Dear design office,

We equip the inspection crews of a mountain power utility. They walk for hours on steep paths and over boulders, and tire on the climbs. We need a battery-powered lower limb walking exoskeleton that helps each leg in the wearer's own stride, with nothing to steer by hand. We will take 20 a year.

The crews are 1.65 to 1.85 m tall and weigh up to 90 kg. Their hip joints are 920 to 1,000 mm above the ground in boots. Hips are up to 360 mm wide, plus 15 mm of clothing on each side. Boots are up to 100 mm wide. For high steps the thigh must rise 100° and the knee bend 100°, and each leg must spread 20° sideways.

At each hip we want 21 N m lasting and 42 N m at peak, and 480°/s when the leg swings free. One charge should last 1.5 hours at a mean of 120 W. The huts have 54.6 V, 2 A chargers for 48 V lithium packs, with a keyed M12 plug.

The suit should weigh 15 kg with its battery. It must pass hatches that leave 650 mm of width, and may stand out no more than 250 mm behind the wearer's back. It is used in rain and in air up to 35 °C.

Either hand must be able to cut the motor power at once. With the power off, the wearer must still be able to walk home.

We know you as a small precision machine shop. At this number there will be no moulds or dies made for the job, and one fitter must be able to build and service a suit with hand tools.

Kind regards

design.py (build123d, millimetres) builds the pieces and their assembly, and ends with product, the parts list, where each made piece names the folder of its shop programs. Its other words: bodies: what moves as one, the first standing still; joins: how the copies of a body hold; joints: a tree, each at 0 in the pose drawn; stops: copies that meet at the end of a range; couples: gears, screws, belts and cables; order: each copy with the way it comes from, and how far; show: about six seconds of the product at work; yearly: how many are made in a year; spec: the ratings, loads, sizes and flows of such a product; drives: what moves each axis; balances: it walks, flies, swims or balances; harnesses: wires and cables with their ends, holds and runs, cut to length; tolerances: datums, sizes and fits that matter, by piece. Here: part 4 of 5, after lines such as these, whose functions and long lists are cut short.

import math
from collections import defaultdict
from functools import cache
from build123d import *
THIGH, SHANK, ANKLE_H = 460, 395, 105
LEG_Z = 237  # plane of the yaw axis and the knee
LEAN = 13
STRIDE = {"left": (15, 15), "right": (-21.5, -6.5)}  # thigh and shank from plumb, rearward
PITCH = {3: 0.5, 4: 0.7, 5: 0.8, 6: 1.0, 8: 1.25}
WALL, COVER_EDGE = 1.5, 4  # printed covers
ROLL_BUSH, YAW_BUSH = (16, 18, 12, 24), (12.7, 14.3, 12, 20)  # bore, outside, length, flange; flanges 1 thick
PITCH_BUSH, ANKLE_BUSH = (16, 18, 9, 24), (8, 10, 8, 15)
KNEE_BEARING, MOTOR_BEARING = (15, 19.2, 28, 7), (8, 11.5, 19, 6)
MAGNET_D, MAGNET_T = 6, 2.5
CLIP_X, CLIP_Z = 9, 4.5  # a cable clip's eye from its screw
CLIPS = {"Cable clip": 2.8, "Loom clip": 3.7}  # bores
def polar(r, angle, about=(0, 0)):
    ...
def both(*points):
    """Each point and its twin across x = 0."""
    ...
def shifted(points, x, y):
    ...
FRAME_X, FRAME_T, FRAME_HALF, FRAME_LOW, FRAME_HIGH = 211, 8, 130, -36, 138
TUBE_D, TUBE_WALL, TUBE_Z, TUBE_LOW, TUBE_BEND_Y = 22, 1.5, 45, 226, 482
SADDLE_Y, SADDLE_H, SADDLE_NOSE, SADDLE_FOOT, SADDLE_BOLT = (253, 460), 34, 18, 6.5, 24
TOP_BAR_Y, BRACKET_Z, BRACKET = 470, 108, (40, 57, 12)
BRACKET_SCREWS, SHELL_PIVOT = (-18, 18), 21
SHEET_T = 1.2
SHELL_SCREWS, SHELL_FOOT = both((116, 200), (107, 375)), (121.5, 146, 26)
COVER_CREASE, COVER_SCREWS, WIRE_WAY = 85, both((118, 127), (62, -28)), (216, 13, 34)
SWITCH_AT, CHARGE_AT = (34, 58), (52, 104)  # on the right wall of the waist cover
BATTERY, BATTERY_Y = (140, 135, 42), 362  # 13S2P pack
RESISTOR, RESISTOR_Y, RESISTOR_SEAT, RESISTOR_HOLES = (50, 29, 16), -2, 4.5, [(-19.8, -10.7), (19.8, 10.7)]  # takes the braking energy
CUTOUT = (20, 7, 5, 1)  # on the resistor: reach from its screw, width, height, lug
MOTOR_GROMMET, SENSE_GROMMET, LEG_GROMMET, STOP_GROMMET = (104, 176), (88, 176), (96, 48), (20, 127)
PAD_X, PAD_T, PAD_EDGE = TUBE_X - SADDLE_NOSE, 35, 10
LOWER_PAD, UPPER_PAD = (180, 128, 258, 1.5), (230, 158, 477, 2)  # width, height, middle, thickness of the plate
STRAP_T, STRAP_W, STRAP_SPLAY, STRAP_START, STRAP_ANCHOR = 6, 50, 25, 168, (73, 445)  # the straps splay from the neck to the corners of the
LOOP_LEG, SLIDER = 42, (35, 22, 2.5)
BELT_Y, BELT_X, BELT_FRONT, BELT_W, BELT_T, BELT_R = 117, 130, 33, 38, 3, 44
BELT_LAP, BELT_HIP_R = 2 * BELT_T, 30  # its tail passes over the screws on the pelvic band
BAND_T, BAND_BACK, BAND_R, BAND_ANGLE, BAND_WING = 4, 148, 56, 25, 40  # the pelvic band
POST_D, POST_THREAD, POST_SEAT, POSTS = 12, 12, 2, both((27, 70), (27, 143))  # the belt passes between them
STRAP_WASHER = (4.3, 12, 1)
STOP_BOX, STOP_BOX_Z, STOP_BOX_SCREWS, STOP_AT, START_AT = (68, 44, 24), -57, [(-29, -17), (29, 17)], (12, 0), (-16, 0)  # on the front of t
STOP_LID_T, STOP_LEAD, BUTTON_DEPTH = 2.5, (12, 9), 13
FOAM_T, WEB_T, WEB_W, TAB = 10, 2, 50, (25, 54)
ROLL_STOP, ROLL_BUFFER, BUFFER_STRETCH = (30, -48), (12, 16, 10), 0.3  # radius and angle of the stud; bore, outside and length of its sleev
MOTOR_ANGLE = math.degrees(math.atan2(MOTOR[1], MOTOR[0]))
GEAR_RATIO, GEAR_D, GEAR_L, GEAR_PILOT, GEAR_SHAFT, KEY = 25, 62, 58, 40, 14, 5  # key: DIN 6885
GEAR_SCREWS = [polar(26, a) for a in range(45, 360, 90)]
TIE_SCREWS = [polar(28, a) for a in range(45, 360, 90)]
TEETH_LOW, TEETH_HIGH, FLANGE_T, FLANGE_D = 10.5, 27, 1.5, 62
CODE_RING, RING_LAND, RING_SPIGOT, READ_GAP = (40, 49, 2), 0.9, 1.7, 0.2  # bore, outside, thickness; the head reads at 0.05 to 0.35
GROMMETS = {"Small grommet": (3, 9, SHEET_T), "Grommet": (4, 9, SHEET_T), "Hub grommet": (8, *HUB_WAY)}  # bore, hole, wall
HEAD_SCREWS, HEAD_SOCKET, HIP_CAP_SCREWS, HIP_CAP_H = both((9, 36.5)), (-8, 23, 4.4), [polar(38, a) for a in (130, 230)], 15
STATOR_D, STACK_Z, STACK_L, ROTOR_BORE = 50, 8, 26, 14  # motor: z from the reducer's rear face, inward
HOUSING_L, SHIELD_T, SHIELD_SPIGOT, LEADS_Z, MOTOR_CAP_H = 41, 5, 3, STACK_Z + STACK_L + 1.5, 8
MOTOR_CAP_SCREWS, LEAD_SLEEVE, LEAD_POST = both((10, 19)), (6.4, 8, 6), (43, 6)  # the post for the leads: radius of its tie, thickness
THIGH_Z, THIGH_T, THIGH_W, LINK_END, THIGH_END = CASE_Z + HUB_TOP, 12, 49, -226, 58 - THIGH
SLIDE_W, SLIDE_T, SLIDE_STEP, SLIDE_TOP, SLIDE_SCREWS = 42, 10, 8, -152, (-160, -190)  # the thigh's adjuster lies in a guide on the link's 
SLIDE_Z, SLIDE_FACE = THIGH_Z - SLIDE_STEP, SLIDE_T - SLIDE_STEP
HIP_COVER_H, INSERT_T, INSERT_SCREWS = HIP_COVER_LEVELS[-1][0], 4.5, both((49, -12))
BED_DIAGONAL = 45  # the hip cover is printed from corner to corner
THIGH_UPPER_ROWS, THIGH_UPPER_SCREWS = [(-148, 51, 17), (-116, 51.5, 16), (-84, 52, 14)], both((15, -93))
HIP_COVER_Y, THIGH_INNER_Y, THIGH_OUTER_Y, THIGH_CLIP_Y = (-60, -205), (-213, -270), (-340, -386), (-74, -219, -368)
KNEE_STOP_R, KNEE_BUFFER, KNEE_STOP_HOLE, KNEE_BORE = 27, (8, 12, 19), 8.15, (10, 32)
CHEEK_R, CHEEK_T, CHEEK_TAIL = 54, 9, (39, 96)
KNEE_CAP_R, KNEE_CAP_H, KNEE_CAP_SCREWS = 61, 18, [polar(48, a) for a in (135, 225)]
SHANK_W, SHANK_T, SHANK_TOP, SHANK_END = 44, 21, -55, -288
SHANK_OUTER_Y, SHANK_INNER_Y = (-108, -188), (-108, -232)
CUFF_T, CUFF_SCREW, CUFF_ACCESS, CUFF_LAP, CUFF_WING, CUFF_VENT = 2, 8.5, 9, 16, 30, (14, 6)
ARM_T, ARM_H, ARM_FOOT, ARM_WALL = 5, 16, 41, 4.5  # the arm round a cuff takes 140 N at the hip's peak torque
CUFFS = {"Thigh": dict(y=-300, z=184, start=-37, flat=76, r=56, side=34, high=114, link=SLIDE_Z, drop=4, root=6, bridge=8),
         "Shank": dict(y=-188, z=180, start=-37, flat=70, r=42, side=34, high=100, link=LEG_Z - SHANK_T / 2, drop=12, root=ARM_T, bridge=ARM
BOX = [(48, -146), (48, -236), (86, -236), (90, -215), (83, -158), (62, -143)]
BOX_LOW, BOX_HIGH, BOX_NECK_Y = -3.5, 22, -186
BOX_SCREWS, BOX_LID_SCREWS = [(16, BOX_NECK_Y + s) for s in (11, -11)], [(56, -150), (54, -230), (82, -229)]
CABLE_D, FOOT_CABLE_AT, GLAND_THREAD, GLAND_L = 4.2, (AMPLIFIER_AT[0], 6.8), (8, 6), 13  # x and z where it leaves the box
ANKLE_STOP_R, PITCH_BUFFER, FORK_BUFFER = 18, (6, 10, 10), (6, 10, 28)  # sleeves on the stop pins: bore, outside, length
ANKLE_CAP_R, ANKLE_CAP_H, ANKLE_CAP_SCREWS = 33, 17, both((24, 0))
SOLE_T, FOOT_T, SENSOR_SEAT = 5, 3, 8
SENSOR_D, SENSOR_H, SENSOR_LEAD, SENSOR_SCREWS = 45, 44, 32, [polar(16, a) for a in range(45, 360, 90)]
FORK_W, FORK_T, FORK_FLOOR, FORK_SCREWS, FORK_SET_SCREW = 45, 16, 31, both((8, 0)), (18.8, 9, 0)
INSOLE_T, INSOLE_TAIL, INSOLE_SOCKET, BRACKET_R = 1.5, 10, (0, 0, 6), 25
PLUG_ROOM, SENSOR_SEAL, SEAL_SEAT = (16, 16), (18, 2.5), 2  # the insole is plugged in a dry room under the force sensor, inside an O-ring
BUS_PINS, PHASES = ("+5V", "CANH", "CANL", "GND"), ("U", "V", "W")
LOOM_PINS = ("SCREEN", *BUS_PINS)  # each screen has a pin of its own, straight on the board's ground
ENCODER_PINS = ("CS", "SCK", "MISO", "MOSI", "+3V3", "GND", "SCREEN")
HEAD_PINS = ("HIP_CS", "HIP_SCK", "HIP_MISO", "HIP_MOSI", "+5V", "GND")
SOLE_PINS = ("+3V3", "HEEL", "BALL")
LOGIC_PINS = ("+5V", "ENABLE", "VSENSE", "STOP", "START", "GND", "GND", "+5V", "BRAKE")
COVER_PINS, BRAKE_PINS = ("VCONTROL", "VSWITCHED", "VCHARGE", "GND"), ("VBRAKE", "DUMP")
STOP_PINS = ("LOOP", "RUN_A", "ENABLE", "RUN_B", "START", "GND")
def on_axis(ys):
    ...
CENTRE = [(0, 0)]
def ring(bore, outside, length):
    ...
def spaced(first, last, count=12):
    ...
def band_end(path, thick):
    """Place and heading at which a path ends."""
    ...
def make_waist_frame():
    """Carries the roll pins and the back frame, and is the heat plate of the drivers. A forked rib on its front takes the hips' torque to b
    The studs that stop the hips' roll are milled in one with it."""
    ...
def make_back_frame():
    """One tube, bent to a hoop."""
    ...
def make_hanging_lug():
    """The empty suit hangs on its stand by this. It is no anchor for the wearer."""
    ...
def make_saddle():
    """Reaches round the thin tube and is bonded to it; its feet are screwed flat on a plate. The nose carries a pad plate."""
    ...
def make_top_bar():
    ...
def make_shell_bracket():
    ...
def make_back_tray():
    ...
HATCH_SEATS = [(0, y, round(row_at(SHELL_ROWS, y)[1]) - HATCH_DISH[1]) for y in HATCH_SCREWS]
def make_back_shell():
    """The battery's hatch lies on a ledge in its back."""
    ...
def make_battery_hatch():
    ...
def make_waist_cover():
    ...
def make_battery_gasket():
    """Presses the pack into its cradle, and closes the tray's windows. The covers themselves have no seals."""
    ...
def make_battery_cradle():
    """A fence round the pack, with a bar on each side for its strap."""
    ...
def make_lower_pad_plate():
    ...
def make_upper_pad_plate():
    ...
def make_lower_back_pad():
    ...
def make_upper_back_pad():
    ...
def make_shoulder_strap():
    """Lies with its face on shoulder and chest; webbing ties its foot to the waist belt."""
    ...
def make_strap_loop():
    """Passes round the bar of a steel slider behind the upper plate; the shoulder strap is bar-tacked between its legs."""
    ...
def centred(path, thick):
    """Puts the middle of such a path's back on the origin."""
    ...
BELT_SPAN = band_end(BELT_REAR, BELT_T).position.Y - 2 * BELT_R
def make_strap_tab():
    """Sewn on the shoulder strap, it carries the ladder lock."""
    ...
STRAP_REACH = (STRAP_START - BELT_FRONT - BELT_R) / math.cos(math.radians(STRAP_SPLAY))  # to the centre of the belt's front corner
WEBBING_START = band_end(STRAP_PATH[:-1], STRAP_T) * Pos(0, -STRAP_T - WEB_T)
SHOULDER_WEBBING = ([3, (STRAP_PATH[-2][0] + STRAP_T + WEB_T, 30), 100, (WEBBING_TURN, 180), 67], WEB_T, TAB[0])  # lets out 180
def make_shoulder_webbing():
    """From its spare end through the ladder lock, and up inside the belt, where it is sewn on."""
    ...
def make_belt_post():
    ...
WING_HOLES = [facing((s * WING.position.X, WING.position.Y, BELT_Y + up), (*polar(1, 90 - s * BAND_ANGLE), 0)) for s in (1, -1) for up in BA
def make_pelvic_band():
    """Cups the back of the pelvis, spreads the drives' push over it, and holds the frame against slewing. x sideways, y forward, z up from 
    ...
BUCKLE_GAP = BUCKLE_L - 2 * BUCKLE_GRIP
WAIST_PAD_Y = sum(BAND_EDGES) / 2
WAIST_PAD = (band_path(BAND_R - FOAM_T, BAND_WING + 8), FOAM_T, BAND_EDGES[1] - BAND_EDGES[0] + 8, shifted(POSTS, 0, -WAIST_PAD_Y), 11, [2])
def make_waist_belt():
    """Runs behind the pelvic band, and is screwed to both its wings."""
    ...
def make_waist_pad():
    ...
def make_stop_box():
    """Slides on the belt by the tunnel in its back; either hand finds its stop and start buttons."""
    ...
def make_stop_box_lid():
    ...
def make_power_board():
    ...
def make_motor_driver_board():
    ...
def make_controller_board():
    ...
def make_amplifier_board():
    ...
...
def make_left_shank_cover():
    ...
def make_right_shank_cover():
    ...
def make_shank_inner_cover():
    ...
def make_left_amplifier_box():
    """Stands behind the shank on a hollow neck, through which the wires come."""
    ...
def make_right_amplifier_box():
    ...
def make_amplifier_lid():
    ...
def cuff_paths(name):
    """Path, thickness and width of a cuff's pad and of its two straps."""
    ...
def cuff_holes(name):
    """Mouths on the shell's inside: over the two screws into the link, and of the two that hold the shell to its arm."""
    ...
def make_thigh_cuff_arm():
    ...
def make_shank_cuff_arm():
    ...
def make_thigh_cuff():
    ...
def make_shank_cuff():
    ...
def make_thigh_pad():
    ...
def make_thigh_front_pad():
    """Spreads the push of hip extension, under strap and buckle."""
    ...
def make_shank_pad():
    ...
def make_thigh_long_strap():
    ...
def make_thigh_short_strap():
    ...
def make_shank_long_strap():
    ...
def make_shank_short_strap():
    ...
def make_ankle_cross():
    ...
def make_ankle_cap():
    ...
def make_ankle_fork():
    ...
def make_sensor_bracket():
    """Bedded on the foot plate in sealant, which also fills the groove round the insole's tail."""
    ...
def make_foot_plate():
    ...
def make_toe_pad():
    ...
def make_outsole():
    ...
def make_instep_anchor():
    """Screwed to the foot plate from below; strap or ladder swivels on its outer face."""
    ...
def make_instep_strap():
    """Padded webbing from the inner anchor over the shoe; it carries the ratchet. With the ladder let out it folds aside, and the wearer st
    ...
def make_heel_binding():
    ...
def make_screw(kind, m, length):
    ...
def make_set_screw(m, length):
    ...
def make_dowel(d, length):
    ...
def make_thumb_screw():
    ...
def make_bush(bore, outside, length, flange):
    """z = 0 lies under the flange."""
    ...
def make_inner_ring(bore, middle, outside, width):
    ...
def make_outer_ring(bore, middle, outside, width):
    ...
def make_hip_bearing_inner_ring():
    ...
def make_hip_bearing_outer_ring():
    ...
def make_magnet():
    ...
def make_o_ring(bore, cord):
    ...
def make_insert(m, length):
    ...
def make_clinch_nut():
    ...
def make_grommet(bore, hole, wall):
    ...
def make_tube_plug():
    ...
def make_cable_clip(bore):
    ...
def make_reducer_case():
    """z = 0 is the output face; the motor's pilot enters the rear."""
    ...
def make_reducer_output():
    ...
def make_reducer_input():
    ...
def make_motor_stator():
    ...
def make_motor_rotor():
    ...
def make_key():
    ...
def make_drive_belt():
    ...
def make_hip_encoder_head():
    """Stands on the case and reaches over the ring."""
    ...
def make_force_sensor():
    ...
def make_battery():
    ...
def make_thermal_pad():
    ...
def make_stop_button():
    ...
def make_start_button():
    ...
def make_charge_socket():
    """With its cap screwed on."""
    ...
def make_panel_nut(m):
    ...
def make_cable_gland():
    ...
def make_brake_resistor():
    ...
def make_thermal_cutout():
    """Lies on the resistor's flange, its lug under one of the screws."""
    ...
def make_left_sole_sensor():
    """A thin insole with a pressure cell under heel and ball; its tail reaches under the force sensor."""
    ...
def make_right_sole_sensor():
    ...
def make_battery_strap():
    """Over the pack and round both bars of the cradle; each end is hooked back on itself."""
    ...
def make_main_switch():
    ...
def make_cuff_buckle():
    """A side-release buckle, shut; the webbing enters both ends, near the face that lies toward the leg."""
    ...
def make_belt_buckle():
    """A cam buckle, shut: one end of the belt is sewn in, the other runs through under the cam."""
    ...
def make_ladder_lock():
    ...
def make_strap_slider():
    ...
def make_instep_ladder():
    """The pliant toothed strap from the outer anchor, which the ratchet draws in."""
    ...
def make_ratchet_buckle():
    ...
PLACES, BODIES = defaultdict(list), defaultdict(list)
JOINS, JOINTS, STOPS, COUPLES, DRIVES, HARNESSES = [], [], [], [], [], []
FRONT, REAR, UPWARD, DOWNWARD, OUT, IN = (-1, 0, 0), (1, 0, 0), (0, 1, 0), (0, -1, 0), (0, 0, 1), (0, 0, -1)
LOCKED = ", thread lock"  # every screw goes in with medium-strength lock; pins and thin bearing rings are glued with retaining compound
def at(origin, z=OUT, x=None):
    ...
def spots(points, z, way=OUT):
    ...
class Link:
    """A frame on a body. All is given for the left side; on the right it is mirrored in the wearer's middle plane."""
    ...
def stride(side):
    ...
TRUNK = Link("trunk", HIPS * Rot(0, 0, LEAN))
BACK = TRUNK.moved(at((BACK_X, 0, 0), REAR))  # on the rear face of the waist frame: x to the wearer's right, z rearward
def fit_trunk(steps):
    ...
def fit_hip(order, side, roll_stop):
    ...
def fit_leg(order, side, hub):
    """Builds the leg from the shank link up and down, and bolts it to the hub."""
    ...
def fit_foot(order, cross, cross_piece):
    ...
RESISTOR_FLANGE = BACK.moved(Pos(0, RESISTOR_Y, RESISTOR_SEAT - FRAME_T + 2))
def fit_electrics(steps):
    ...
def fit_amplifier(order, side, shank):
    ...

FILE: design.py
def fit_cuff(steps, name, link):
    """The thigh's shell curls round the back of the leg, the shank's round the shin."""
    c = CUFFS[name]
    sense = 1 if name == "Thigh" else -1
    cuff = link.moved(at((sense * c["start"], c["y"], c["z"]), (0, sense, 0), (sense, 0, 0)))
    (access, screws), built = cuff_holes(name), []
    arm = cuff.fit(built, f"{name} cuff arm", even="z")
    shell = cuff.fit(built, f"{name} cuff", way=(-0.6, 0.8, 0), even="z", join=(arm, "glue"))
    for mouth in screws:
        cuff.fit(built, "Button screw M3x6" + LOCKED, mouth.location, travel=20)
    cuff.bring(steps, f"{name.lower()} cuff", built, UPWARD, 40)
    cuff.fit(steps, "Cap screw M5x14" + LOCKED, [mouth.offset(c["z"] - c["link"] + ARM_T).location for mouth in access], travel=50)
    cuff.fit(steps, f"{name} pad", Pos(0, FOAM_T), even="z", join=(shell, "glue"), in_place="wound")  # pads are bent into place
    r, drop = c["r"] + CUFF_T, -sense * c["drop"]
    middle = c["r"] + c["side"] / 2
    straps = [cuff.fit(steps, f"{name} {which} strap", Location((x, y, drop), heading), even="z", join=(shell, "sew"), in_place="wound")
              for which, x, y, heading in (("long", c["flat"] + r, c["r"] + CUFF_WING - CUFF_LAP, 90), ("short", -r, middle - BUCKLE_GAP / 2, -90))]
    buckle = cuff.fit(steps, "Cuff buckle", Location((-r - WEB_T / 2, middle, drop), 90), way=OUT, along=straps[0])
    JOINS.extend([strap, buckle, "sew"] for strap in straps)
    if name == "Thigh":
        place = Location((FOAM_T - r, c["r"] + c["side"], drop), -90) * band_end(cuff_paths(name)["front pad"][0][:2], FOAM_T).inverse()
        cuff.fit(steps, "Thigh front pad", place, even="z", join=(straps[1], "glue"), in_place="wound")


def fit_leg_covers(steps, side, leg):
    thigh, shank = leg["thigh"], leg["shank"]
    leg["end"].fit(steps, "Motor cap", travel=20)
    leg["end"].screws(steps, "Button screw M3x8", MOTOR_CAP_SCREWS, 3)
    cap = leg["hip"].moved(Rot(0, 0, MOTOR_ANGLE) * at((0, 0, 0), IN))
    inner_cap = cap.fit(steps, "Hip inner cap", even="y")
    cap.screws(steps, "Button screw M3x8", HIP_CAP_SCREWS, 3)
    cap.fit(steps, "Hip pad", Pos(0, 0, HIP_CAP_H), even="y", join=(inner_cap, "glue"))
    inside = at((0, 0, 0), IN, FRONT)
    for link, piece, screws, floor in ((thigh.moved(inside), "Thigh upper cover", THIGH_UPPER_SCREWS, 0),
                                       (thigh.moved(inside), "Thigh inner cover", on_axis(THIGH_INNER_Y), SLIDE_STEP),
                                       (thigh, "Thigh outer cover", on_axis(THIGH_OUTER_Y), SLIDE_FACE),
                                       (shank, f"{side.title()} shank cover", on_axis(SHANK_OUTER_Y), SHANK_T / 2),
                                       (shank.moved(inside), "Shank inner cover", on_axis(SHANK_INNER_Y), SHANK_T / 2)):
        link.fit(steps, piece)
        link.screws(steps, "Button screw M3x8", screws, floor + 3)
    built = []
    cover = thigh.fit(built, "Hip cover", Rot(0, 0, -BED_DIAGONAL if side == "left" else BED_DIAGONAL))
    thigh.fit(built, "Insert M3", spots(INSERT_SCREWS, HIP_COVER_H), join=(cover, "press"))
    thigh.bring(steps, "hip cover", built, OUT, 60)
    thigh.fit(steps, "Hip insert", Pos(0, 0, HIP_COVER_H))
    thigh.screws(steps, "Button screw M3x30", on_axis(HIP_COVER_Y), HIP_COVER_H + 3)
    thigh.screws(steps, "Button screw M3x6", INSERT_SCREWS, HIP_COVER_H + 3)
    shank.fit(steps, "Knee cap", Pos(0, 0, SHANK_T / 2), even="y")
    shank.screws(steps, "Button screw M3x8", KNEE_CAP_SCREWS, SHANK_T / 2 + CHEEK_T + 3)
    shank.fit(steps, "Ankle cap", Pos(0, -SHANK, SHANK_T / 2))
    shank.screws(steps, "Button screw M3x8", shifted(ANKLE_CAP_SCREWS, 0, -SHANK), SHANK_T / 2 + 3)
    shank.fit(steps, "Amplifier lid", Pos(0, 0, BOX_HIGH + WALL / 2), even="z")
    shank.screws(steps, "Button screw M3x5", BOX_LID_SCREWS, BOX_HIGH + WALL)
    fit_cuff(steps, "Thigh", thigh.moved(Pos(0, 0, -THIGH_Z)))
    fit_cuff(steps, "Shank", shank.moved(Pos(0, 0, -LEG_Z)))


COVER_WALL = BACK.moved(at((FRAME_HALF, 0, 0), REAR, OUT))  # x rearward, y down, z out of the waist cover's right wall


def fit_back_covers(order):
    steps, sides = [], (1, -1)
    cover = BACK.fit(steps, "Waist cover")
    for s in sides:
        BACK.fit(steps, "Insert M3", at((s * SHELL_FOOT[0], *SHELL_FOOT[1:]), (s, 0, 0)), join=(cover, "press"))
    COVER_WALL.fit(steps, "Main switch", Location((SWITCH_AT[0], -SWITCH_AT[1]), 90), join=(cover, "press"))  # its wings snap behind the wall
    COVER_WALL.fit(steps, "Charge socket", Pos(CHARGE_AT[0], -CHARGE_AT[1]))
    COVER_WALL.fit(steps, "Charge socket nut", at((CHARGE_AT[0], -CHARGE_AT[1], -WALL), IN), travel=30)
    BACK.bring(order, "waist cover", steps, OUT, 120)
    BACK.screws(order, "Button screw M4x10", COVER_SCREWS, 3)
    steps, back = [], BACK.moved(Pos(0, 0, SHEET_T))
    shell = back.fit(steps, "Back shell")
    back.fit(steps, "Insert M4", spots(SHELL_SCREWS, 0, IN), join=(shell, "press"))  # all are melted in by their knurls
    back.fit(steps, "Insert M4", [Pos(p) for p in HATCH_SEATS], join=(shell, "press"))
    for s in sides:
        BACK.fit(steps, "Insert M4", at((s * BRACKET_Z, TOP_BAR_Y, SHELL_PIVOT), (s, 0, 0)), join=(shell, "press"))
    BACK.bring(order, "back shell", steps, OUT, 120)
    BACK.screws(order, "Button screw M4x8", SHELL_SCREWS, 0, IN)
    for s in sides:
        BACK.fit(order, "Button screw M4x18" + LOCKED, at((s * (BRACKET_Z + BRACKET[2]), TOP_BAR_Y, SHELL_PIVOT), (s, 0, 0)))
        BACK.fit(order, "Button screw M3x6" + LOCKED, at((s * (SHELL_FOOT[0] + 2.5), *SHELL_FOOT[1:]), (s, 0, 0)))
    back.fit(order, "Battery hatch")
    back.fit(order, "Thumb screw", [Pos(x, y, z + 2) for x, y, z in HATCH_SEATS])


STOP_CASE = TRUNK.moved(at((BELT_FRONT - BELT_LAP - BELT_T, BELT_Y, STOP_BOX_Z), FRONT))  # x to the wearer's left, z forward
STOP_FACE = STOP_CASE.moved(Pos(0, 0, STOP_BOX[2] + STOP_LID_T))


def fit_belt(steps):
    pelvis, built = TRUNK.moved(at((BELT_X - BAND_T, 0, 0), UPWARD, IN)), []
    waist = TRUNK.moved(at((BELT_FRONT, BELT_Y, 0), UPWARD, OUT))
    plate = pelvis.fit(built, "Pelvic band")
    belt = waist.fit(built, "Waist belt", Pos(BUCKLE_GAP / 2, 0))
    for mouth in WING_HOLES:
        pelvis.strap_screw(built, "Button screw M4x8", mouth.location * at((0, 0, -BAND_T - BELT_T), IN))
    TRUNK.bring(steps, "belt", built, FRONT, 40)
    TRUNK.moved(at((BELT_X, 0, 0), FRONT)).screws(steps, "Button screw M5x12", POSTS, BAND_T)
    box = STOP_CASE.fit(steps, "Stop box", along=belt)
    STOP_CASE.fit(steps, "Insert M3", spots(STOP_BOX_SCREWS, STOP_BOX[2]), join=(box, "press"))
    STOP_CASE.gland(steps, at((-STOP_BOX[0] / 2, *STOP_LEAD), FRONT))
    waist.fit(steps, "Belt buckle", Pos(0, -BELT_T / 2), join=(belt, "sew"), along=belt)
    pelvis.fit(steps, "Waist pad", Pos(0, FOAM_T, WAIST_PAD_Y) * centred(*WAIST_PAD[:2]), UPWARD, join=(plate, "glue"), travel=25)


def fit_buttons(order):
    steps = []
    STOP_FACE.fit(steps, "Stop box lid", Pos(0, 0, -STOP_LID_T))
    for name, place in (("Stop button", STOP_AT), ("Start button", START_AT)):
        STOP_FACE.fit(steps, name, Pos(*place))
        STOP_FACE.fit(steps, f"{name} nut", at((*place, -STOP_LID_T), IN), travel=30)
    STOP_FACE.bring(order, "buttons", steps, OUT, 40)
    STOP_FACE.screws(order, "Button screw M3x6", STOP_BOX_SCREWS, 0)

def fit_body_harness(steps):
    front = TRUNK.moved(at((PAD_X, 0, 0), FRONT))
    (across, high), (cos, sin), built, loops = STRAP_ANCHOR, polar(1, STRAP_SPLAY), [], {}
    plates = [front.fit(steps, "Lower pad plate", Pos(0, LOWER_PAD[2])), front.fit(built, "Upper pad plate", Pos(0, UPPER_PAD[2]))]
    for side in STRIDE:
        trunk, anchor = Link("trunk", TRUNK.frame, side), []
        loops[trunk] = trunk.fit(anchor, "Strap loop", Pos(PAD_X + SLIDER[2] - LOOP_LEG, high - STRAP_T / 2, across), even="z")
        trunk.fit(anchor, "Strap slider", at((PAD_X, high, across), REAR), FRONT, join=(loops[trunk], "sew"))
        trunk.bring(built, "strap anchor", anchor, REAR)
    front.bring(steps, "upper plate", built, OUT)
    for name, plate, pad, y in zip(("Lower", "Upper"), plates, (LOWER_PAD, UPPER_PAD), SADDLE_Y):
        front.screws(steps, "Button screw M4x8", both((TUBE_Z, y)), pad[3])
        front.fit(steps, f"{name} back pad", Pos(0, *pad[2:]), join=(plate, "glue"))
    for trunk, loop in loops.items():
        splay = trunk.moved(at((STRAP_START, high - STRAP_T / 2, BELT_SPAN / 2 - STRAP_REACH * sin), (sin, 0, cos), (-cos, 0, sin)))
        strap = splay.fit(steps, "Shoulder strap", even="z", join=(loop, "sew"), in_place="threaded")
        chest = splay.moved(WEBBING_START * at((TAB[1], 0, 0), DOWNWARD, OUT))
        tab = chest.fit(steps, "Strap tab", Pos(0, 0, -WEB_T / 2), join=(strap, "sew"), travel=20)
        lock = chest.fit(steps, "Ladder lock", Pos(0, 0, WEB_T / 2), join=(tab, "sew"), travel=20)
        place = WEBBING_START * band_end(SHOULDER_WEBBING[0][:2], WEB_T).inverse()
        webbing = splay.fit(steps, "Shoulder webbing", place, even="z", join=(lock, "sew"), in_place="threaded")
        JOINS.append([webbing, "Waist belt-1", "sew"])


# ======== Wiring but for the motor leads and the foot cables
# Rails:   48 V, 9 A lasting and 18 A peak, from the battery through the 15 A fuse on the power board
#          48 V, 2 x 4.4 A for the drives through two transistor switches in series; each contact of the stop button opens one of them
#          5 V, 0.5 A for the logic from its converter, behind a 1 A fuse and the main switch; it goes with the CAN bus to every board
#          54.6 V, 2 A from the charge socket through a 3 A fuse and a diode, which leaves the socket dead
#          12 V for the gates and 3.3 V for processors, encoders and sole sensors are made on the boards that use them
#          above 58 V the power board switches the brake resistor across the drives, behind a 2 A fuse and a thermal cut-out; the controller watches that branch
# A side:  hip motor, 6.2 A lasting and 12.4 A peak: driver J2, motor harness. There is no holding brake, so the wearer can always move
#          motor encoder: driver J4, motor encoder harness; hip encoder: driver J5, hip harness
#          knee encoder: amplifier J1, leg harness; force sensor, and through it the sole sensor: amplifier J2, foot cable
# Screens: CANH and CANL are a twisted pair. Outside the back, they and the encoders' wires run in tinned copper braid, soldered to a drain wire that has a pin at both ends.
#          The motor's phases are twisted together
COLOURS = {"+5V": "red", "+3V3": "orange", "GND": "black", "CANH": "yellow", "CANL": "green", "CS": "blue", "SCK": "violet", "MISO": "grey", "MOSI": "white",
           "ENABLE": "blue", "VSENSE": "white", "STOP": "yellow", "START": "green", "LOOP": "orange", "RUN_A": "yellow", "RUN_B": "violet", "HEEL": "grey", "BALL": "white",
           "VBAT": "red", "VCHARGE": "yellow", "VMOT": "red", "VCONTROL": "red", "VSWITCHED": "orange"}
SCREENED, LAY = "tinned copper braid", {"CANH": "twisted pair", "CANL": "twisted pair", "SCREEN": "drain"}
POWER, CONTROL = "Power board-1", "Controller board-1"
THREADED = {"fitted_in_place": True}  # the crimped contacts go into their housing after the wires are threaded


def socket(board_copy, ref, **words):
    return {"board": board_copy, "ref": ref, **words}


def wires(nets, size, amps, a="a", b="b", first=1):
    """One wire a net, from pin 1 of end a to pin first of end b. Only supplies, motor phases and ground carry the amps."""
    return [[net.replace("SCREEN", "GND"), f"{a}.{k + 1}", f"{b}.{k + first}", " ".join(filter(None, (size, LAY.get(net), COLOURS.get(net.removeprefix("HIP_"), "black")))),
             amps if net[0] in "+GUVW" else 0.01] for k, net in enumerate(nets)]


def cable(nets, a, b, amps, kind="robot cable"):
    cores = [[net.replace("SCREEN", "GND"), str(pin), str(pin), COLOURS.get(net, "drain"), amps if net in ("+5V", "GND") else 0.01] for pin, net in enumerate(nets, 1)]
    return {"kind": f"{len(nets)}x0.08 {kind}", "d": CABLE_D, "from": a, "to": b, "cores": cores}


def harness(name, ends, runs, **words):
    HARNESSES.append({"name": name, "after": ORDER[-1]["put"][0], "ends": ends, "runs": runs, **words})


def grommet(steps, piece, x, y, z):
    """Puts a grommet into the back, and gives its hold on the wires."""
    return {"by": BACK.fit(steps, piece, Pos(x, y, z), travel=15), "at": BACK.point(x, y, z + SHEET_T / 2), "along": BACK.way(OUT)}


def taped(x):
    return {"by": "tape", "on": "Back tray-1", "at": BACK.point(x, FRAME_HIGH + 6, SHEET_T + 2.5), "along": BACK.way(UPWARD)}


def wire_trunk():
    pack = {"on": "Battery-1", "by": "lead", "at": BACK.point(50, BATTERY_Y - BATTERY[1] / 2, 32), "out": BACK.way(DOWNWARD), "row": BACK.way(REAR), "pitch": 5}
    harness("Battery lead", {"a": pack, "b": socket(POWER, "J1")}, [["a", 65, "b"]], wires=wires(("GND", "VBAT"), "AWG16 silicone", 9))
    harness("Logic supply", {"a": socket(POWER, "J5"), "b": socket(CONTROL, "J1")}, [["a", 75, "b"]], wires=wires(LOGIC_PINS, "AWG26", 0.5))
    inward, row = COVER_WALL.way(IN), COVER_WALL.way(UPWARD)
    ends = {"board": socket(POWER, "J4"),
            "switch": {"on": "Main switch-1", "by": "spade 4.8", "at": COVER_WALL.point(SWITCH_AT[0], -SWITCH_AT[1], -17.1), "out": inward, "row": row, "pitch": 7},
            "charge": {"on": "Charge socket-1", "by": "solder", "at": COVER_WALL.point(CHARGE_AT[0], -CHARGE_AT[1], -BUTTON_DEPTH), "out": inward, "row": row, "pitch": 5}}
    harness("Waist cover", ends, [{"via": ["board", 145, "tape", 75, "fork"], "cover": "sleeve"}, ["fork", 68, "charge"], ["fork", 90, "switch"]],
            holds={"tape": taped(58), "fork": {"at": BACK.point(66, 112, 50), "along": BACK.way(OUT)}},
            wires=wires(COVER_PINS[:2], "AWG22", 0.1, "switch", "board") + wires(COVER_PINS[2:], "AWG22", 2, "charge", "board", 3))
    leads = {"on": "Brake resistor-1", "by": "lead", "at": BACK.point(RESISTOR[0] / 2, RESISTOR_Y, 5), "out": BACK.way(REAR), "row": BACK.way(OUT), "pitch": 4}
    between = {"by": "tape", "on": "Waist frame-1", "at": BACK.point(0, 66, 2.5), "along": BACK.way(UPWARD)}
    tags = {"on": "Thermal cutout-1", "by": "solder", "out": BACK.way(UPWARD), "row": BACK.way(REAR), "pitch": 5,
            "at": RESISTOR_FLANGE.point(RESISTOR_HOLES[1][0] - CUTOUT[0] + 6, RESISTOR_HOLES[1][1] + CUTOUT[1] / 2, CUTOUT[2] - 1.5)}
    branch = (("VBRAKE", "b.1", "cutout.1", "red"), ("VCUT", "cutout.2", "a.1", "orange"), ("DUMP", "a.2", "b.2", "black"))
    harness("Brake resistor", {"a": leads, "cutout": tags, "b": socket(POWER, "J6")}, [["cutout", 30, "fork", 27, "frame", 80, "tape", 72, "b"], ["a", 72, "fork"]],
            holds={"fork": {"at": BACK.point(0, 40, 5), "along": BACK.way(UPWARD)}, "frame": between, "tape": taped(10)},
            wires=[[net, a, b, f"AWG18 silicone {colour}", 2] for net, a, b, colour in branch])


def wire_buttons():
    """Through the frame, under the upper right post, and round the belt's right side."""
    rear, side, (across, high) = BELT_X + 2.5, BELT_SPAN / 2 + BELT_R + BELT_T + 2.5, POSTS[2]
    holds = {"frame": grommet(ORDER, "Grommet", *STOP_GROMMET, -FRAME_T),
             "post": {"tie": "Belt post-3", "at": TRUNK.point(172, high - 8, 3 - across), "along": TRUNK.way(FRONT)},
             "back": {"by": "tape", "on": "Pelvic band-1", "at": TRUNK.point(rear, high - 1, -66), "along": TRUNK.way(IN)},
             "side": {"tie": "Waist belt-1", "at": TRUNK.point(BELT_FRONT + BELT_R, BELT_Y + STOP_LEAD[0], -side), "along": TRUNK.way(FRONT)},
             "gland": {"by": "Cable gland-3", "at": STOP_CASE.point(-STOP_BOX[0] / 2 - 3, *STOP_LEAD), "along": STOP_CASE.way(REAR)}}
    ends = {name: {"on": f"{name} button-1", "by": "solder", "at": STOP_FACE.point(*place, -BUTTON_DEPTH), "out": STOP_FACE.way(IN), "row": STOP_FACE.way(REAR), "pitch": 3}
            for name, place in (("Stop", STOP_AT), ("Start", START_AT))}
    way = ["board", 125, BACK.point(20, FRAME_HIGH + 6, 22), "frame", 43, "post", 68, "back", 127, "side", 112, "gland", 15, "fork"]
    ends |= {"board": socket(POWER, "J7", **THREADED), "fork": {"by": "strip", "at": STOP_CASE.point(-22, *STOP_LEAD), "along": STOP_CASE.way(REAR)}}
    harness("Buttons", ends, [way, ["fork", 70, "Stop"], ["fork", 58, "Start"]], holds=holds, cables=[cable(STOP_PINS, "board", "fork", 0.01)],
            wires=wires(STOP_PINS[:4], "AWG28 flex", 0.01, "Stop", "fork") + wires(STOP_PINS[4:], "AWG28 flex", 0.01, "Start", "fork", 5))


def wire_leg(steps, side, leg):
    s, n, hand = -1 if side == "left" else 1, 1 + (side == "right"), side.title()
    driver, motor, cap, inner, thigh, shank, flat = f"Motor driver board-{n}", *(leg[key] for key in ("motor", "end", "inner", "thigh", "shank", "flat"))
    phases, sense, loom = (grommet(steps, piece, s * x, y, z)
                           for piece, (x, y), z in (("Grommet", MOTOR_GROMMET, 0), ("Small grommet", SENSE_GROMMET, 0), ("Grommet", LEG_GROMMET, -FRAME_T)))

    def tied(z):
        return {"tie": f"Motor cap-{n}", "at": cap.point(0, -LEAD_POST[0], z), "along": cap.way(UPWARD), "after": f"Motor cap-{n}"}

    harness(f"{hand} drive supply", {"a": socket(POWER, f"J{n + 1}", keyed="either socket serves"), "b": socket(driver, "J1")},
            [["a", 82 - 7 * s, "tape", 106 - 12 * s, "b"]], holds={"tape": taped(12 + 20 * s)}, wires=wires(("GND", "VMOT"), "AWG16 silicone", 4.4))
    harness(f"{hand} bus", {"a": socket(CONTROL, f"J{n + 1}", keyed="either socket serves"), "b": socket(driver, "J3")},
            [{"via": ["a", 70, "tape", 120, "b"], "cover": "twisted"}], holds={"tape": taped(30 * s - 26)}, wires=wires(BUS_PINS, "AWG26", 0.2))
    leads = {"on": leg["by"][0], "by": "lead", "at": motor.point(0, 23, LEADS_Z), "out": motor.way(UPWARD), "row": motor.way(REAR), "pitch": 2}
    harness(f"{hand} motor", {"a": leads, "b": socket(driver, "J2", **THREADED)},
            [{"via": ["a", 21, "post", 140, "grommet", 122, BACK.point(s * 88, FRAME_HIGH, 18), "b"], "cover": "twisted"}],
            holds={"post": tied(-LEAD_POST[1] - 2.3), "grommet": phases}, wires=wires(PHASES, "AWG20 silicone", 6.2))
    harness(f"{hand} motor encoder", {"a": socket(leg["encoder"], "J1"), "b": socket(driver, "J4", **THREADED)},
            [{"via": ["a", 25, "post", 140, "grommet", 50, "tape", 125, "b"], "cover": SCREENED}], holds={"post": tied(1.8), "grommet": sense, "tape": taped(s * 72)},
            wires=wires(ENCODER_PINS, "AWG30 flex", 0.02))

    # In a bow past the roll pin, along the hip axis through the hollow hub, and in a loop under the knee cap
    holds = dict(zip(("frame", "yoke", "case 1", "case 2", "thigh 1", "thigh 2", "thigh 3", "cheek"), (loom, *leg["clips"], *leg["leg_clips"])))
    holds["shank"] = {"tie": f"Shank link-{n}", "at": shank.point(SHANK_W / 2 - 2, -150, SHANK_T / 2 + 2), "along": shank.way(UPWARD)}
    inline = {"by": f"PicoBlade {len(LOOM_PINS)}", "body": thigh.body, "at": thigh.point(CLIP_X, -135, THIGH_T + CLIP_Z), "row": thigh.way(REAR)}  # the leg comes off here
    ends = {"driver": socket(driver, "J5", **THREADED), "plug": inline | {"out": thigh.way(UPWARD), "mates": f"{hand} leg.plug"},
            "hip": {"on": leg["head"], "by": "JST SH 6", "at": inner.point(*HEAD_SOCKET), "out": inner.way(FRONT), "row": inner.way(UPWARD)}}
    hub = [inner.point(-16, 0, 9), inner.point(0, 0, -8), thigh.point(0, 0, 4), thigh.point(0, -16, THIGH_T + 7)]
    way = ["driver", 78 - 17 * s, "frame", 100, "yoke", 110, "case 1", 65, "case 2", 220, *hub, "thigh 1", 60, "plug"]
    harness(f"{hand} hip", ends, [{"via": via, "cover": SCREENED} for via in (way, ["case 2", 85, "hip"])], holds={name: hold for name, hold in holds.items() if name in way},
            wires=wires(LOOM_PINS, "AWG28 flex", 0.12, "plug", "driver") + wires(HEAD_PINS, "AWG30 flex", 0.05, "hip", "driver", len(LOOM_PINS) + 1))
    ends = {"plug": inline | {"out": thigh.way(DOWNWARD), "mates": f"{hand} hip.plug"}, "amplifier": socket(leg["amplifier"], "J1", **THREADED),
            "knee": socket(leg["knee_encoder"], "J1")}
    way = ["plug", 84, "thigh 2", 150, "thigh 3", 174, shank.point(0, 0, 31), "cheek", 74, "shank", 90, shank.point(38, BOX_NECK_Y, 16.5), "amplifier"]
    harness(f"{hand} leg", ends, [{"via": via, "cover": SCREENED} for via in (way, ["knee", 65, "cheek"])], holds={name: hold for name, hold in holds.items() if name in way},
            wires=wires(LOOM_PINS, "AWG28 flex", 0.12, "plug", "amplifier") + wires(ENCODER_PINS, "AWG30 flex", 0.02, "knee", "amplifier", len(LOOM_PINS) + 1))
    lead = {"on": leg["sensor"], "by": "lead", "at": flat.point(SENSOR_D / 2 + 6, 0, SENSOR_SEAT + SENSOR_LEAD), "out": flat.way(REAR)}
    grip = {"by": leg["gland"], "at": shank.point(FOOT_CABLE_AT[0], BOX[1][1] - 3, FOOT_CABLE_AT[1]), "along": shank.way(UPWARD)}
    harness(f"{hand} foot cable", {"a": lead, "b": socket(leg["amplifier"], "J2", **THREADED)}, [["a", 320, shank.point(138, 20 - SHANK, -8), "gland", 20.6, "b"]],
            holds={"gland": grip}, cables=[cable(LOOM_PINS + SOLE_PINS, "a", "b", 0.06, "screened twisted-pair robot cable")])
    ends = {"a": {"on": leg["sensor"], "by": "lead", "at": flat.point(0, 0, SENSOR_SEAT + PLUG_ROOM[1]), "out": flat.way(IN), "row": flat.way(REAR), "pitch": 1},
            "b": {"on": leg["insole"], "by": "JST GH 3", "at": flat.point(*INSOLE_SOCKET), "out": flat.way(OUT), "row": flat.way(REAR)}}
    turns = enumerate(spaced(SENSOR_SEAT + PLUG_ROOM[1] - 5, SENSOR_SEAT + 6, 13))  # slack to plug it in before the sensor is seated
    coil = [flat.point(*polar(PLUG_ROOM[0] / 2 - 2.5, 45 * k), z) for k, z in turns]
    harness(f"{hand} sole", ends, [{"via": ["a", 68, *coil, "b"], "dressed": True}], after=leg["seal"], wires=wires(SOLE_PINS, "AWG30 flex", 0.01))


ORDER, LEGS = [], {}
for side, roll_stop in fit_trunk(ORDER).items():
    leg = LEGS[side] = fit_hip(ORDER, side, roll_stop)
    leg |= fit_leg(ORDER, side, leg["hub"])
    leg |= fit_foot(ORDER, leg["cross"], leg["cross_piece"])
    leg |= fit_amplifier(ORDER, side, leg["shank"])
fit_electrics(ORDER)
wire_trunk()
for side, leg in LEGS.items():
    wire_leg(ORDER, side, leg)
for side, leg in LEGS.items():
    fit_leg_covers(ORDER, side, leg)
fit_belt(ORDER)
wire_buttons()
fit_buttons(ORDER)
fit_back_covers(ORDER)
fit_body_harness(ORDER)


def gait(seconds, **legs):
    move = {}
    for side, angles in legs.items():
        joints = zip(("hip pitch", "knee", "ankle pitch", "hip roll", "thigh yaw", "ankle roll"), [*angles, 0, 0, 0], [*drawn_angles(side), 0, 0, 0])
        move |= {f"{side} {joint}": angle - pose for joint, angle, pose in joints}
    return {"move": move, "seconds": seconds}


def drawn_angles(side):
    thigh, shank, foot = stride(side)
    return LEAN - thigh, shank - thigh, shank - foot


BEHIND, AHEAD, STANCE, SWING, CLIMB, ASIDE = drawn_angles("left"), drawn_angles("right"), (28, 30, 15), (38, 68, 12), (95, 105, 18), (45, 62, 15, 18, 12, -12)
SHOW = [gait(seconds, left=left, right=right) for seconds, left, right in (
    (0.5, SWING, STANCE), (0.5, AHEAD, BEHIND), (0.5, STANCE, SWING), (0.5, BEHIND, AHEAD), (0.8, CLIMB, STANCE), (0.6, ASIDE, STANCE),
    (0.6, AHEAD, BEHIND), (0.8, STANCE, CLIMB), (0.6, STANCE, ASIDE), (0.6, BEHIND, AHEAD))]


def copies(name, piece):
    return [place * piece for place in PLACES[name]]


if __name__ == "__main__":
    assembly = Compound(children=[
        *copies("Waist frame", make_waist_frame()),  # Waist frame
        *copies("Roll pin", make_roll_pin()),  # Roll pin
        *copies("Belt post", make_belt_post()),  # Belt post
        *copies("Back frame", make_back_frame()),  # Back frame
        *copies("Hanging lug", make_hanging_lug()),  # Hanging lug
        *copies("Top bar", make_top_bar()),  # Top bar
        *copies("Saddle", make_saddle()),  # Saddle
        *copies("Back tray", make_back_tray()),  # Back tray
        *copies("Shell bracket", make_shell_bracket()),  # Shell bracket
        *copies("Left hip case", make_left_hip_case()),  # Left hip case
        *copies("Motor plate", make_motor_plate()),  # Motor plate
        *copies("Motor housing", make_motor_housing()),  # Motor housing
        *copies("Rotor shaft", make_rotor_shaft()),  # Rotor shaft
        *copies("End shield", make_end_shield()),  # End shield
        *copies("Encoder board", make_encoder_board()),  # Encoder board
        *copies("Motor pulley", make_motor_pulley()),  # Motor pulley
        *copies("Hip pulley", make_hip_pulley()),  # Hip pulley
        *copies("Pulley flange", make_pulley_flange()),  # Pulley flange
        *copies("Hip shim", make_hip_shim()),  # Hip shim
        *copies("Left hip lid", make_left_hip_lid()),  # Left hip lid
        *copies("Hip buffer", make_hip_buffer()),  # Hip buffer
        *copies("Tension cam", make_tension_cam()),  # Tension cam
        *copies("Left hip yoke", make_left_hip_yoke()),  # Left hip yoke
        *copies("Lower strut", make_lower_strut()),  # Lower strut
        *copies("Upper strut", make_upper_strut()),  # Upper strut
        *copies("Knee tongue", make_knee_tongue()),  # Knee tongue
        *copies("Knee shaft", make_knee_shaft()),  # Knee shaft
        *copies("Yaw spindle", make_yaw_spindle()),  # Yaw spindle
        *copies("Shank link", make_shank_link()),  # Shank link
        *copies("Knee cheek", make_knee_cheek()),  # Knee cheek
        *copies("Shank adjuster", make_shank_adjuster()),  # Shank adjuster
        *copies("Ankle cross", make_ankle_cross()),  # Ankle cross
        *copies("Yaw block", make_yaw_block()),  # Yaw block
        *copies("Thigh link", make_thigh_link()),  # Thigh link
        *copies("Thigh adjuster", make_thigh_adjuster()),  # Thigh adjuster
        *copies("Hip stop stud", make_hip_stop_stud()),  # Hip stop stud
        *copies("Foot plate", make_foot_plate()),  # Foot plate
        *copies("Sensor bracket", make_sensor_bracket()),  # Sensor bracket
        *copies("Ankle fork", make_ankle_fork()),  # Ankle fork
        *copies("Instep anchor", make_instep_anchor()),  # Instep anchor
        *copies("Instep strap", make_instep_strap()),  # Instep strap
        *copies("Heel binding", make_heel_binding()),  # Heel binding
        *copies("Outsole", make_outsole()),  # Outsole
        *copies("Toe pad", make_toe_pad()),  # Toe pad
        *copies("Left amplifier box", make_left_amplifier_box()),  # Left amplifier box
        *copies("Amplifier board", make_amplifier_board()),  # Amplifier board
        *copies("Right hip case", make_right_hip_case()),  # Right hip case
        *copies("Right hip lid", make_right_hip_lid()),  # Right hip lid
        *copies("Right hip yoke", make_right_hip_yoke()),  # Right hip yoke
        *copies("Right amplifier box", make_right_amplifier_box()),  # Right amplifier box
        *copies("Motor driver board", make_motor_driver_board()),  # Motor driver board
        *copies("Power board", make_power_board()),  # Power board
        *copies("Controller board", make_controller_board()),  # Controller board
        *copies("Battery gasket", make_battery_gasket()),  # Battery gasket
        *copies("Battery cradle", make_battery_cradle()),  # Battery cradle
        *copies("Motor cap", make_motor_cap()),  # Motor cap
        *copies("Hip inner cap", make_hip_inner_cap()),  # Hip inner cap
        *copies("Hip pad", make_hip_pad()),  # Hip pad
        *copies("Hip cover", make_hip_cover()),  # Hip cover
        *copies("Hip insert", make_hip_insert()),  # Hip insert
        *copies("Thigh outer cover", make_thigh_outer_cover()),  # Thigh outer cover
        *copies("Thigh inner cover", make_thigh_inner_cover()),  # Thigh inner cover
        *copies("Thigh upper cover", make_thigh_upper_cover()),  # Thigh upper cover
        *copies("Left shank cover", make_left_shank_cover()),  # Left shank cover
        *copies("Shank inner cover", make_shank_inner_cover()),  # Shank inner cover
        *copies("Knee cap", make_knee_cap()),  # Knee cap
        *copies("Ankle cap", make_ankle_cap()),  # Ankle cap
        *copies("Amplifier lid", make_amplifier_lid()),  # Amplifier lid
        *copies("Thigh cuff arm", make_thigh_cuff_arm()),  # Thigh cuff arm
        *copies("Thigh cuff", make_thigh_cuff()),  # Thigh cuff
        *copies("Thigh pad", make_thigh_pad()),  # Thigh pad
        *copies("Thigh front pad", make_thigh_front_pad()),  # Thigh front pad
        *copies("Thigh long strap", make_thigh_long_strap()),  # Thigh long strap
        *copies("Thigh short strap", make_thigh_short_strap()),  # Thigh short strap
        *copies("Shank cuff arm", make_shank_cuff_arm()),  # Shank cuff arm
        *copies("Shank cuff", make_shank_cuff()),  # Shank cuff
        *copies("Shank pad", make_shank_pad()),  # Shank pad
        *copies("Shank long strap", make_shank_long_strap()),  # Shank long strap
        *copies("Shank short strap", make_shank_short_strap()),  # Shank short strap
        *copies("Right shank cover", make_right_shank_cover()),  # Right shank cover
        *copies("Waist cover", make_waist_cover()),  # Waist cover
        *copies("Back shell", make_back_shell()),  # Back shell
        *copies("Battery hatch", make_battery_hatch()),  # Battery hatch
        *copies("Lower pad plate", make_lower_pad_plate()),  # Lower pad plate
        *copies("Lower back pad", make_lower_back_pad()),  # Lower back pad
        *copies("Upper pad plate", make_upper_pad_plate()),  # Upper pad plate
        *copies("Upper back pad", make_upper_back_pad()),  # Upper back pad
        *copies("Pelvic band", make_pelvic_band()),  # Pelvic band
        *copies("Waist belt", make_waist_belt()),  # Waist belt
        *copies("Waist pad", make_waist_pad()),  # Waist pad
        *copies("Stop box", make_stop_box()),  # Stop box
        *copies("Stop box lid", make_stop_box_lid()),  # Stop box lid
        *copies("Strap loop", make_strap_loop()),  # Strap loop
        *copies("Shoulder strap", make_shoulder_strap()),  # Shoulder strap
        *copies("Strap tab", make_strap_tab()),  # Strap tab
        *copies("Shoulder webbing", make_shoulder_webbing()),  # Shoulder webbing
        *copies("Roll buffer", ring(*ROLL_BUFFER)),  # Roll buffer
        *copies("Tube plug", make_tube_plug()),  # Tube plug
        *copies("Clinch nut", make_clinch_nut()),  # Clinch nut
        *copies("Standoff", ring(3, 4.2, 8)),  # Standoff
        *copies("Reducer case", make_reducer_case()),  # Reducer case
        *copies("Reducer output", make_reducer_output()),  # Reducer output
        *copies("Reducer input", make_reducer_input()),  # Reducer input
        *copies("Motor lead grommet", ring(*LEAD_SLEEVE)),  # Motor lead grommet
        *copies("Motor bearing outer ring", make_outer_ring(*MOTOR_BEARING)),  # Motor bearing outer ring
        *copies("Motor bearing inner ring", make_inner_ring(*MOTOR_BEARING)),  # Motor bearing inner ring
        *copies("Motor stator", make_motor_stator()),  # Motor stator
        *copies("Motor rotor", make_motor_rotor()),  # Motor rotor
        *copies("Encoder magnet", make_magnet()),  # Encoder magnet
        *copies("Key", make_key()),  # Key
        *copies("Hip bearing outer ring", make_hip_bearing_outer_ring()),  # Hip bearing outer ring
        *copies("Hip bearing inner ring", make_hip_bearing_inner_ring()),  # Hip bearing inner ring
        *copies("Drive belt", make_drive_belt()),  # Drive belt
        *copies("Hip encoder ring", ring(*CODE_RING)),  # Hip encoder ring
        *copies("Hip encoder head", make_hip_encoder_head()),  # Hip encoder head
        *copies("Roll bush", make_bush(*ROLL_BUSH)),  # Roll bush
        *copies("Loom clip", make_cable_clip(CLIPS["Loom clip"])),  # Loom clip
        *copies("Knee bearing outer ring", make_outer_ring(*KNEE_BEARING)),  # Knee bearing outer ring
        *copies("Knee bearing inner ring", make_inner_ring(*KNEE_BEARING)),  # Knee bearing inner ring
        *copies("Stop pin 8x36", make_dowel(8, 36)),  # Stop pin 8x36
        *copies("Knee buffer", ring(*KNEE_BUFFER)),  # Knee buffer
        *copies("Pitch bush", make_bush(*PITCH_BUSH)),  # Pitch bush
        *copies("Ankle bush", make_bush(*ANKLE_BUSH)),  # Ankle bush
        *copies("Stop pin 6x20", make_dowel(6, 20)),  # Stop pin 6x20
        *copies("Stop pin 6x45", make_dowel(6, 45)),  # Stop pin 6x45
        *copies("Pitch buffer", ring(*PITCH_BUFFER)),  # Pitch buffer
        *copies("Fork buffer", ring(*FORK_BUFFER)),  # Fork buffer
        *copies("Wide washer M4", ring(*STRAP_WASHER)),  # Wide washer M4
        *copies("Wide washer M6", ring(6.6, 22, 2)),  # Wide washer M6
        *copies("Wide washer M8", ring(8.4, 24, 2)),  # Wide washer M8
        *copies("Yaw bush", make_bush(*YAW_BUSH)),  # Yaw bush
        *copies("Hub grommet", make_grommet(*GROMMETS["Hub grommet"])),  # Hub grommet
        *copies("Cable clip", make_cable_clip(CLIPS["Cable clip"])),  # Cable clip
        *copies("Force sensor", make_force_sensor()),  # Force sensor
        *copies("Sensor seal", make_o_ring(*SENSOR_SEAL)),  # Sensor seal
        *copies("Left sole sensor", make_left_sole_sensor()),  # Left sole sensor
        *copies("Right sole sensor", make_right_sole_sensor()),  # Right sole sensor
        *copies("Cable gland", make_cable_gland()),  # Cable gland
        *copies("Cable gland nut", make_panel_nut(8)),  # Cable gland nut
        *copies("Ratchet buckle", make_ratchet_buckle()),  # Ratchet buckle
        *copies("Instep ladder", make_instep_ladder()),  # Instep ladder
        *copies("Insert M3", make_insert(3, 4)),  # Insert M3
        *copies("Thermal pad", make_thermal_pad()),  # Thermal pad
        *copies("Battery", make_battery()),  # Battery
        *copies("Battery strap", make_battery_strap()),  # Battery strap
        *copies("Brake resistor", make_brake_resistor()),  # Brake resistor
        *copies("Thermal cutout", make_thermal_cutout()),  # Thermal cutout
        *copies("Grommet", make_grommet(*GROMMETS["Grommet"])),  # Grommet

        *copies("Small grommet", make_grommet(*GROMMETS["Small grommet"])),  # Small grommet
        *copies("Cuff buckle", make_cuff_buckle()),  # Cuff buckle
        *copies("Stop button", make_stop_button()),  # Stop button
        *copies("Stop button nut", ring(16, 21, 4)),  # Stop button nut
        *copies("Start button", make_start_button()),  # Start button
        *copies("Start button nut", make_panel_nut(12)),  # Start button nut
        *copies("Main switch", make_main_switch()),  # Main switch
        *copies("Charge socket", make_charge_socket()),  # Charge socket
        *copies("Charge socket nut", make_panel_nut(12)),  # Charge socket nut
        *copies("Insert M4", make_insert(4, 6)),  # Insert M4
        *copies("Belt buckle", make_belt_buckle()),  # Belt buckle
        *copies("Ladder lock", make_ladder_lock()),  # Ladder lock
        *copies("Strap slider", make_strap_slider()),  # Strap slider
        *copies("Thumb screw", make_thumb_screw()),  # Thumb screw
        *copies("Button screw M3x5, thread lock", make_screw("Button", 3, 5)),  # Button screw M3x5, thread lock
        *copies("Button screw M3x6, thread lock", make_screw("Button", 3, 6)),  # Button screw M3x6, thread lock
        *copies("Button screw M3x8, thread lock", make_screw("Button", 3, 8)),  # Button screw M3x8, thread lock
        *copies("Button screw M3x30, thread lock", make_screw("Button", 3, 30)),  # Button screw M3x30, thread lock
        *copies("Button screw M4x8, thread lock", make_screw("Button", 4, 8)),  # Button screw M4x8, thread lock
        *copies("Button screw M4x10, thread lock", make_screw("Button", 4, 10)),  # Button screw M4x10, thread lock
        *copies("Button screw M4x18, thread lock", make_screw("Button", 4, 18)),  # Button screw M4x18, thread lock
        *copies("Button screw M5x12, thread lock", make_screw("Button", 5, 12)),  # Button screw M5x12, thread lock
        *copies("Button screw M5x20, thread lock", make_screw("Button", 5, 20)),  # Button screw M5x20, thread lock
        *copies("Button screw M6x12, thread lock", make_screw("Button", 6, 12)),  # Button screw M6x12, thread lock
        *copies("Cap screw M3x55, thread lock", make_screw("Cap", 3, 55)),  # Cap screw M3x55, thread lock
        *copies("Cap screw M4x12, thread lock", make_screw("Cap", 4, 12)),  # Cap screw M4x12, thread lock
        *copies("Cap screw M5x12, thread lock", make_screw("Cap", 5, 12)),  # Cap screw M5x12, thread lock
        *copies("Cap screw M5x14, thread lock", make_screw("Cap", 5, 14)),  # Cap screw M5x14, thread lock
        *copies("Cap screw M5x16, thread lock", make_screw("Cap", 5, 16)),  # Cap screw M5x16, thread lock
        *copies("Cap screw M5x20, thread lock", make_screw("Cap", 5, 20)),  # Cap screw M5x20, thread lock
        *copies("Cap screw M5x25, thread lock", make_screw("Cap", 5, 25)),  # Cap screw M5x25, thread lock
        *copies("Cap screw M6x25, thread lock", make_screw("Cap", 6, 25)),  # Cap screw M6x25, thread lock
        *copies("Cap screw M6x80, thread lock", make_screw("Cap", 6, 80)),  # Cap screw M6x80, thread lock
        *copies("Cap screw M6x100, thread lock", make_screw("Cap", 6, 100)),  # Cap screw M6x100, thread lock
        *copies("Cap screw M6x130, thread lock", make_screw("Cap", 6, 130)),  # Cap screw M6x130, thread lock
        *copies("Cap screw M8x16, thread lock", make_screw("Cap", 8, 16)),  # Cap screw M8x16, thread lock
        *copies("Dowel 4x16", make_dowel(4, 16)),  # Dowel 4x16
        *copies("Dowel 4x36", make_dowel(4, 36)),  # Dowel 4x36
        *copies("Dowel 5x16", make_dowel(5, 16)),  # Dowel 5x16
        *copies("Dowel 8x45", make_dowel(8, 45)),  # Dowel 8x45
        *copies("Set screw M3x5, thread lock", make_set_screw(3, 5)),  # Set screw M3x5, thread lock
        *copies("Washer M4", ring(4.3, 9, 0.8)),  # Washer M4
    ])

AL6, AL7, SHEET_AL, STEEL = "aluminium 6061-T6", "aluminium 7075-T6", "aluminium 5052-H32", "stainless steel 303"
BLACK_AL, BLACK, WHITE = "black anodised", "#16161a plastic", "#f1f1f5 paint"
MADE = [
    (AL6, BLACK_AL, ["Back frame", "Hanging lug", "Saddle", "Top bar", "Belt post", "Motor housing", "End shield", "Sensor bracket", "Lower strut"]),
    (AL7, BLACK_AL, ["Left hip yoke", "Right hip yoke", "Left hip case", "Right hip case", "Left hip lid", "Right hip lid", "Thigh link", "Yaw block",
                     "Knee tongue", "Knee cheek", "Shank link", "Shank adjuster", "Ankle cross", "Foot plate", "Waist frame", "Motor plate",
                     "Tension cam", "Lower pad plate", "Upper pad plate", "Pelvic band", "Thigh adjuster", "Hip stop stud"]),
    (AL7, "aluminium", ["Motor pulley", "Hip pulley", "Thigh cuff arm", "Shank cuff arm", "Ankle fork"]),
    (AL6, "aluminium", ["Upper strut"]),
    (SHEET_AL, "aluminium", ["Pulley flange"]),
    (SHEET_AL, WHITE, ["Back tray"]),
    (STEEL, "stainless steel", ["Rotor shaft", "Knee shaft"]),
    ("stainless steel 304", "stainless steel", ["Hip shim"]),
    ("alloy steel 42CrMo4", "nickel", ["Roll pin", "Yaw spindle"]),
    ("PA12", WHITE, ["Back shell", "Battery hatch", "Hip cover", "Knee cap", "Ankle cap", "Thigh cuff", "Shank cuff"]),
    ("PA12", "#3b3b44 paint", ["Waist cover"]),
    ("PA12", BLACK, ["Shell bracket", "Hip insert", "Hip inner cap", "Motor cap", "Thigh outer cover", "Thigh inner cover", "Left shank cover", "Right shank cover",
                     "Shank inner cover", "Left amplifier box", "Right amplifier box", "Amplifier lid", "Instep anchor", "Heel binding",
                     "Thigh upper cover", "Battery cradle", "Stop box", "Stop box lid"]),
    ("foam", "#1d2a96 fabric", ["Lower back pad", "Upper back pad", "Thigh pad", "Thigh front pad", "Shank pad"]),
    ("foam", "black fabric", ["Waist pad", "Hip pad"]),
    ("foam", "black rubber", ["Battery gasket"]),
    ("fabric", "black fabric", ["Shoulder strap", "Strap tab", "Strap loop", "Shoulder webbing", "Waist belt", "Thigh long strap", "Thigh short strap",
                                "Shank long strap", "Shank short strap", "Instep strap"]),
    ("rubber EPDM", "black rubber", ["Outsole", "Toe pad", "Hip buffer"]),
    ("FR4", "green", ["Power board", "Motor driver board", "Controller board", "Amplifier board", "Encoder board"]),
]


def unit(name, material, finish, grams, **words):
    return {"bought": name, "material": material, "finish": finish, "grams": grams, **words}


def threads(m, points, first, last, male=False, pitch=None):
    return [{"male": male, "d": m, "pitch": pitch or PITCH[m], "from": [x, y, first], "to": [x, y, last]} for x, y in points]


REDUCER = f"planetary reducer {GEAR_RATIO}:1, {GEAR_D} mm"
FRAMELESS = f"frameless brushless motor {STATOR_D} x {STACK_L}, 48 V 210 W, 0.5 N m continuous, 1.5 N m peak, 4000 rpm, 0.08 N m/A"  # class F, 0.45 ohm between leads
THIN_SECTION = "sealed thin-section four-point ball bearing 50.8 x 63.5 x 6.35"
STOP_BUTTON = "latching emergency stop button, 16 mm, short body, 2 NC, gold contacts, IP65"
FORCE_SENSOR = ("six-axis force and torque sensor, range 500 N and 20 N m, with overload stops for 5 kN and 110 N m, CAN, 5 V, IP67, "
                "with screened lead and three wires led through to its base")
BOUGHT = {
    "Reducer case": unit(REDUCER, "steel", "blackened steel", 640, threads=threads(5, GEAR_SCREWS, 0, -11) + threads(3, TIE_SCREWS, -GEAR_L, 11 - GEAR_L)),
    "Reducer output": unit(REDUCER, "steel", "steel", 120, threads=threads(5, CENTRE, TEETH_HIGH - 0.5, TEETH_HIGH - 12.5)),
    "Reducer input": unit(REDUCER, "steel", "steel", 25),
    "Motor stator": unit(FRAMELESS, "copper", "copper", 187),
    "Motor rotor": unit(FRAMELESS, "steel", "steel", 105),
    "Hip bearing inner ring": unit(THIN_SECTION, "steel", "steel", 17),
    "Hip bearing outer ring": unit(THIN_SECTION, "steel", "steel", 28),
    **{f"{name} bearing {which} ring": {"bought": size} for name, size in (("Motor", "BEARING 698"), ("Knee", "BEARING 6902")) for which in ("inner", "outer")},
    "Drive belt": unit("toothed belt HTD 680-8M-15, 8 mm pitch, carbon cord", "rubber", "black rubber", 50),
    "Key": unit("parallel key DIN 6885 B 5 x 5 x 14", "steel", "steel", 3),
    "Hip encoder ring": unit("magnetic ring {} x {} x {} for an absolute encoder, bore H7".format(*CODE_RING), "stainless steel", "steel", 9),
    "Hip encoder head": unit("absolute encoder read head, 18 bit, SPI, 5 V", "plastic", "black plastic", 5),
    "Encoder magnet": unit(f"diametrically magnetised NdFeB disc magnet {MAGNET_D} x {MAGNET_T}, N35H, for on-axis angle sensors", "steel", "nickel", 0.5),
    "Force sensor": unit(FORCE_SENSOR, "aluminium", "stainless steel", 160, threads=threads(5, SENSOR_SCREWS, 0, 11) + threads(5, FORK_SCREWS, SENSOR_H, SENSOR_H - 11)),
    "Battery": unit("lithium-ion battery 48 V 5 Ah, 13S2P, 20 A, with protection board and thermistor", "plastic", "#26303c plastic", 1350),
    "Battery strap": unit("hook-and-loop strap 25 x 350", "fabric", "black fabric", 8),
    "Brake resistor": unit("aluminium-housed resistor 12 ohm 50 W, with leads", "aluminium", "aluminium", 32),
    "Thermal cutout": unit("thermal cut-out, opens at 90 C, 60 V DC 10 A, with screw lug and solder tags", "plastic", "black plastic", 3),
    **{f"{hand} sole sensor": unit(f"sealed pliant insole, pressure cells at heel and ball with 33 kohm end resistors, {hand.lower()}", "plastic", "black rubber", 15)
       for hand in ("Left", "Right")},
    "Sensor seal": {"bought": "ORING {}x{}".format(*SENSOR_SEAL)},
    "Thermal pad": unit("thermal pad 44 x 12 x 1, 3 W/mK, self-adhesive", "rubber", "grey rubber", 1.5),
    "Stop button": unit(STOP_BUTTON, "plastic", "#c0281e plastic", 18, threads=threads(16, CENTRE, 0, -10, True, 1)),
    "Stop button nut": unit("panel ring nut M16 x 1", "plastic", "black plastic", 1, threads=threads(16, CENTRE, 0, 4, pitch=1)),
    "Main switch": {"bought": "SWITCH rocker"},
    "Start button": unit("push button, 12 mm, 1 NO, IP67", "plastic", "black plastic", 5, threads=threads(12, CENTRE, 0, -10, True, 1)),
    "Charge socket": unit("keyed M12 panel socket, female, 63 V 4 A, IP67, with screw cap", "plastic", "black plastic", 12, threads=threads(12, CENTRE, 0, -8, True, 1)),
    **{f"{name} nut": unit("panel nut M12 x 1", "brass", "nickel", 2, threads=threads(12, CENTRE, 0, 3, pitch=1)) for name in ("Start button", "Charge socket")},
    "Cable gland": unit("cable gland M8 for 3 to 5 mm, IP68", "PA6", "black plastic", 2, threads=threads(8, CENTRE, 0, -GLAND_THREAD[1], True)),
    "Cable gland nut": unit("gland lock nut M8", "PA6", "black plastic", 0.3, threads=threads(8, CENTRE, 0, 3)),
    "Thumb screw": unit("knurled thumb screw DIN 653 M4 x 8", "stainless steel", "stainless steel", 6, threads=threads(4, CENTRE, 0, -8, True)),
    **{f"Stop pin {d}x{length}": unit(f"hardened dowel pin ISO 8734 {d} x {length}", "bearing steel 100Cr6", "steel", grams)
       for d, length, grams in ((6, 20, 4.4), (6, 45, 9.9), (8, 36, 14))},
    **{f"{name} bush": unit("flanged polymer plain bush {} x {} x {}".format(*size), "acetal (POM)", "dark grey plastic", 1)
       for name, size in (("Roll", ROLL_BUSH), ("Yaw", YAW_BUSH), ("Pitch", PITCH_BUSH), ("Ankle", ANKLE_BUSH))},
    **{f"{name} buffer": unit("urethane buffer sleeve {} x {} x {}".format(*size), "TPU", "black rubber", 1)
       for name, size in (("Roll", ROLL_BUFFER), ("Knee", KNEE_BUFFER), ("Pitch", PITCH_BUFFER), ("Fork", FORK_BUFFER))},
    **{name: unit(f"nylon cable clip for {bore} mm", "PA6", "black plastic", 0.5) for name, bore in CLIPS.items()},
    **{name: unit(f"rubber grommet, {bore} bore, for a hole of {hole}", "rubber", "black rubber", 0.6) for name, (bore, hole, _) in GROMMETS.items()},
    "Motor lead grommet": unit("silicone grommet sleeve {} x {} x {}".format(*LEAD_SLEEVE), "rubber", "black rubber", 0.2),
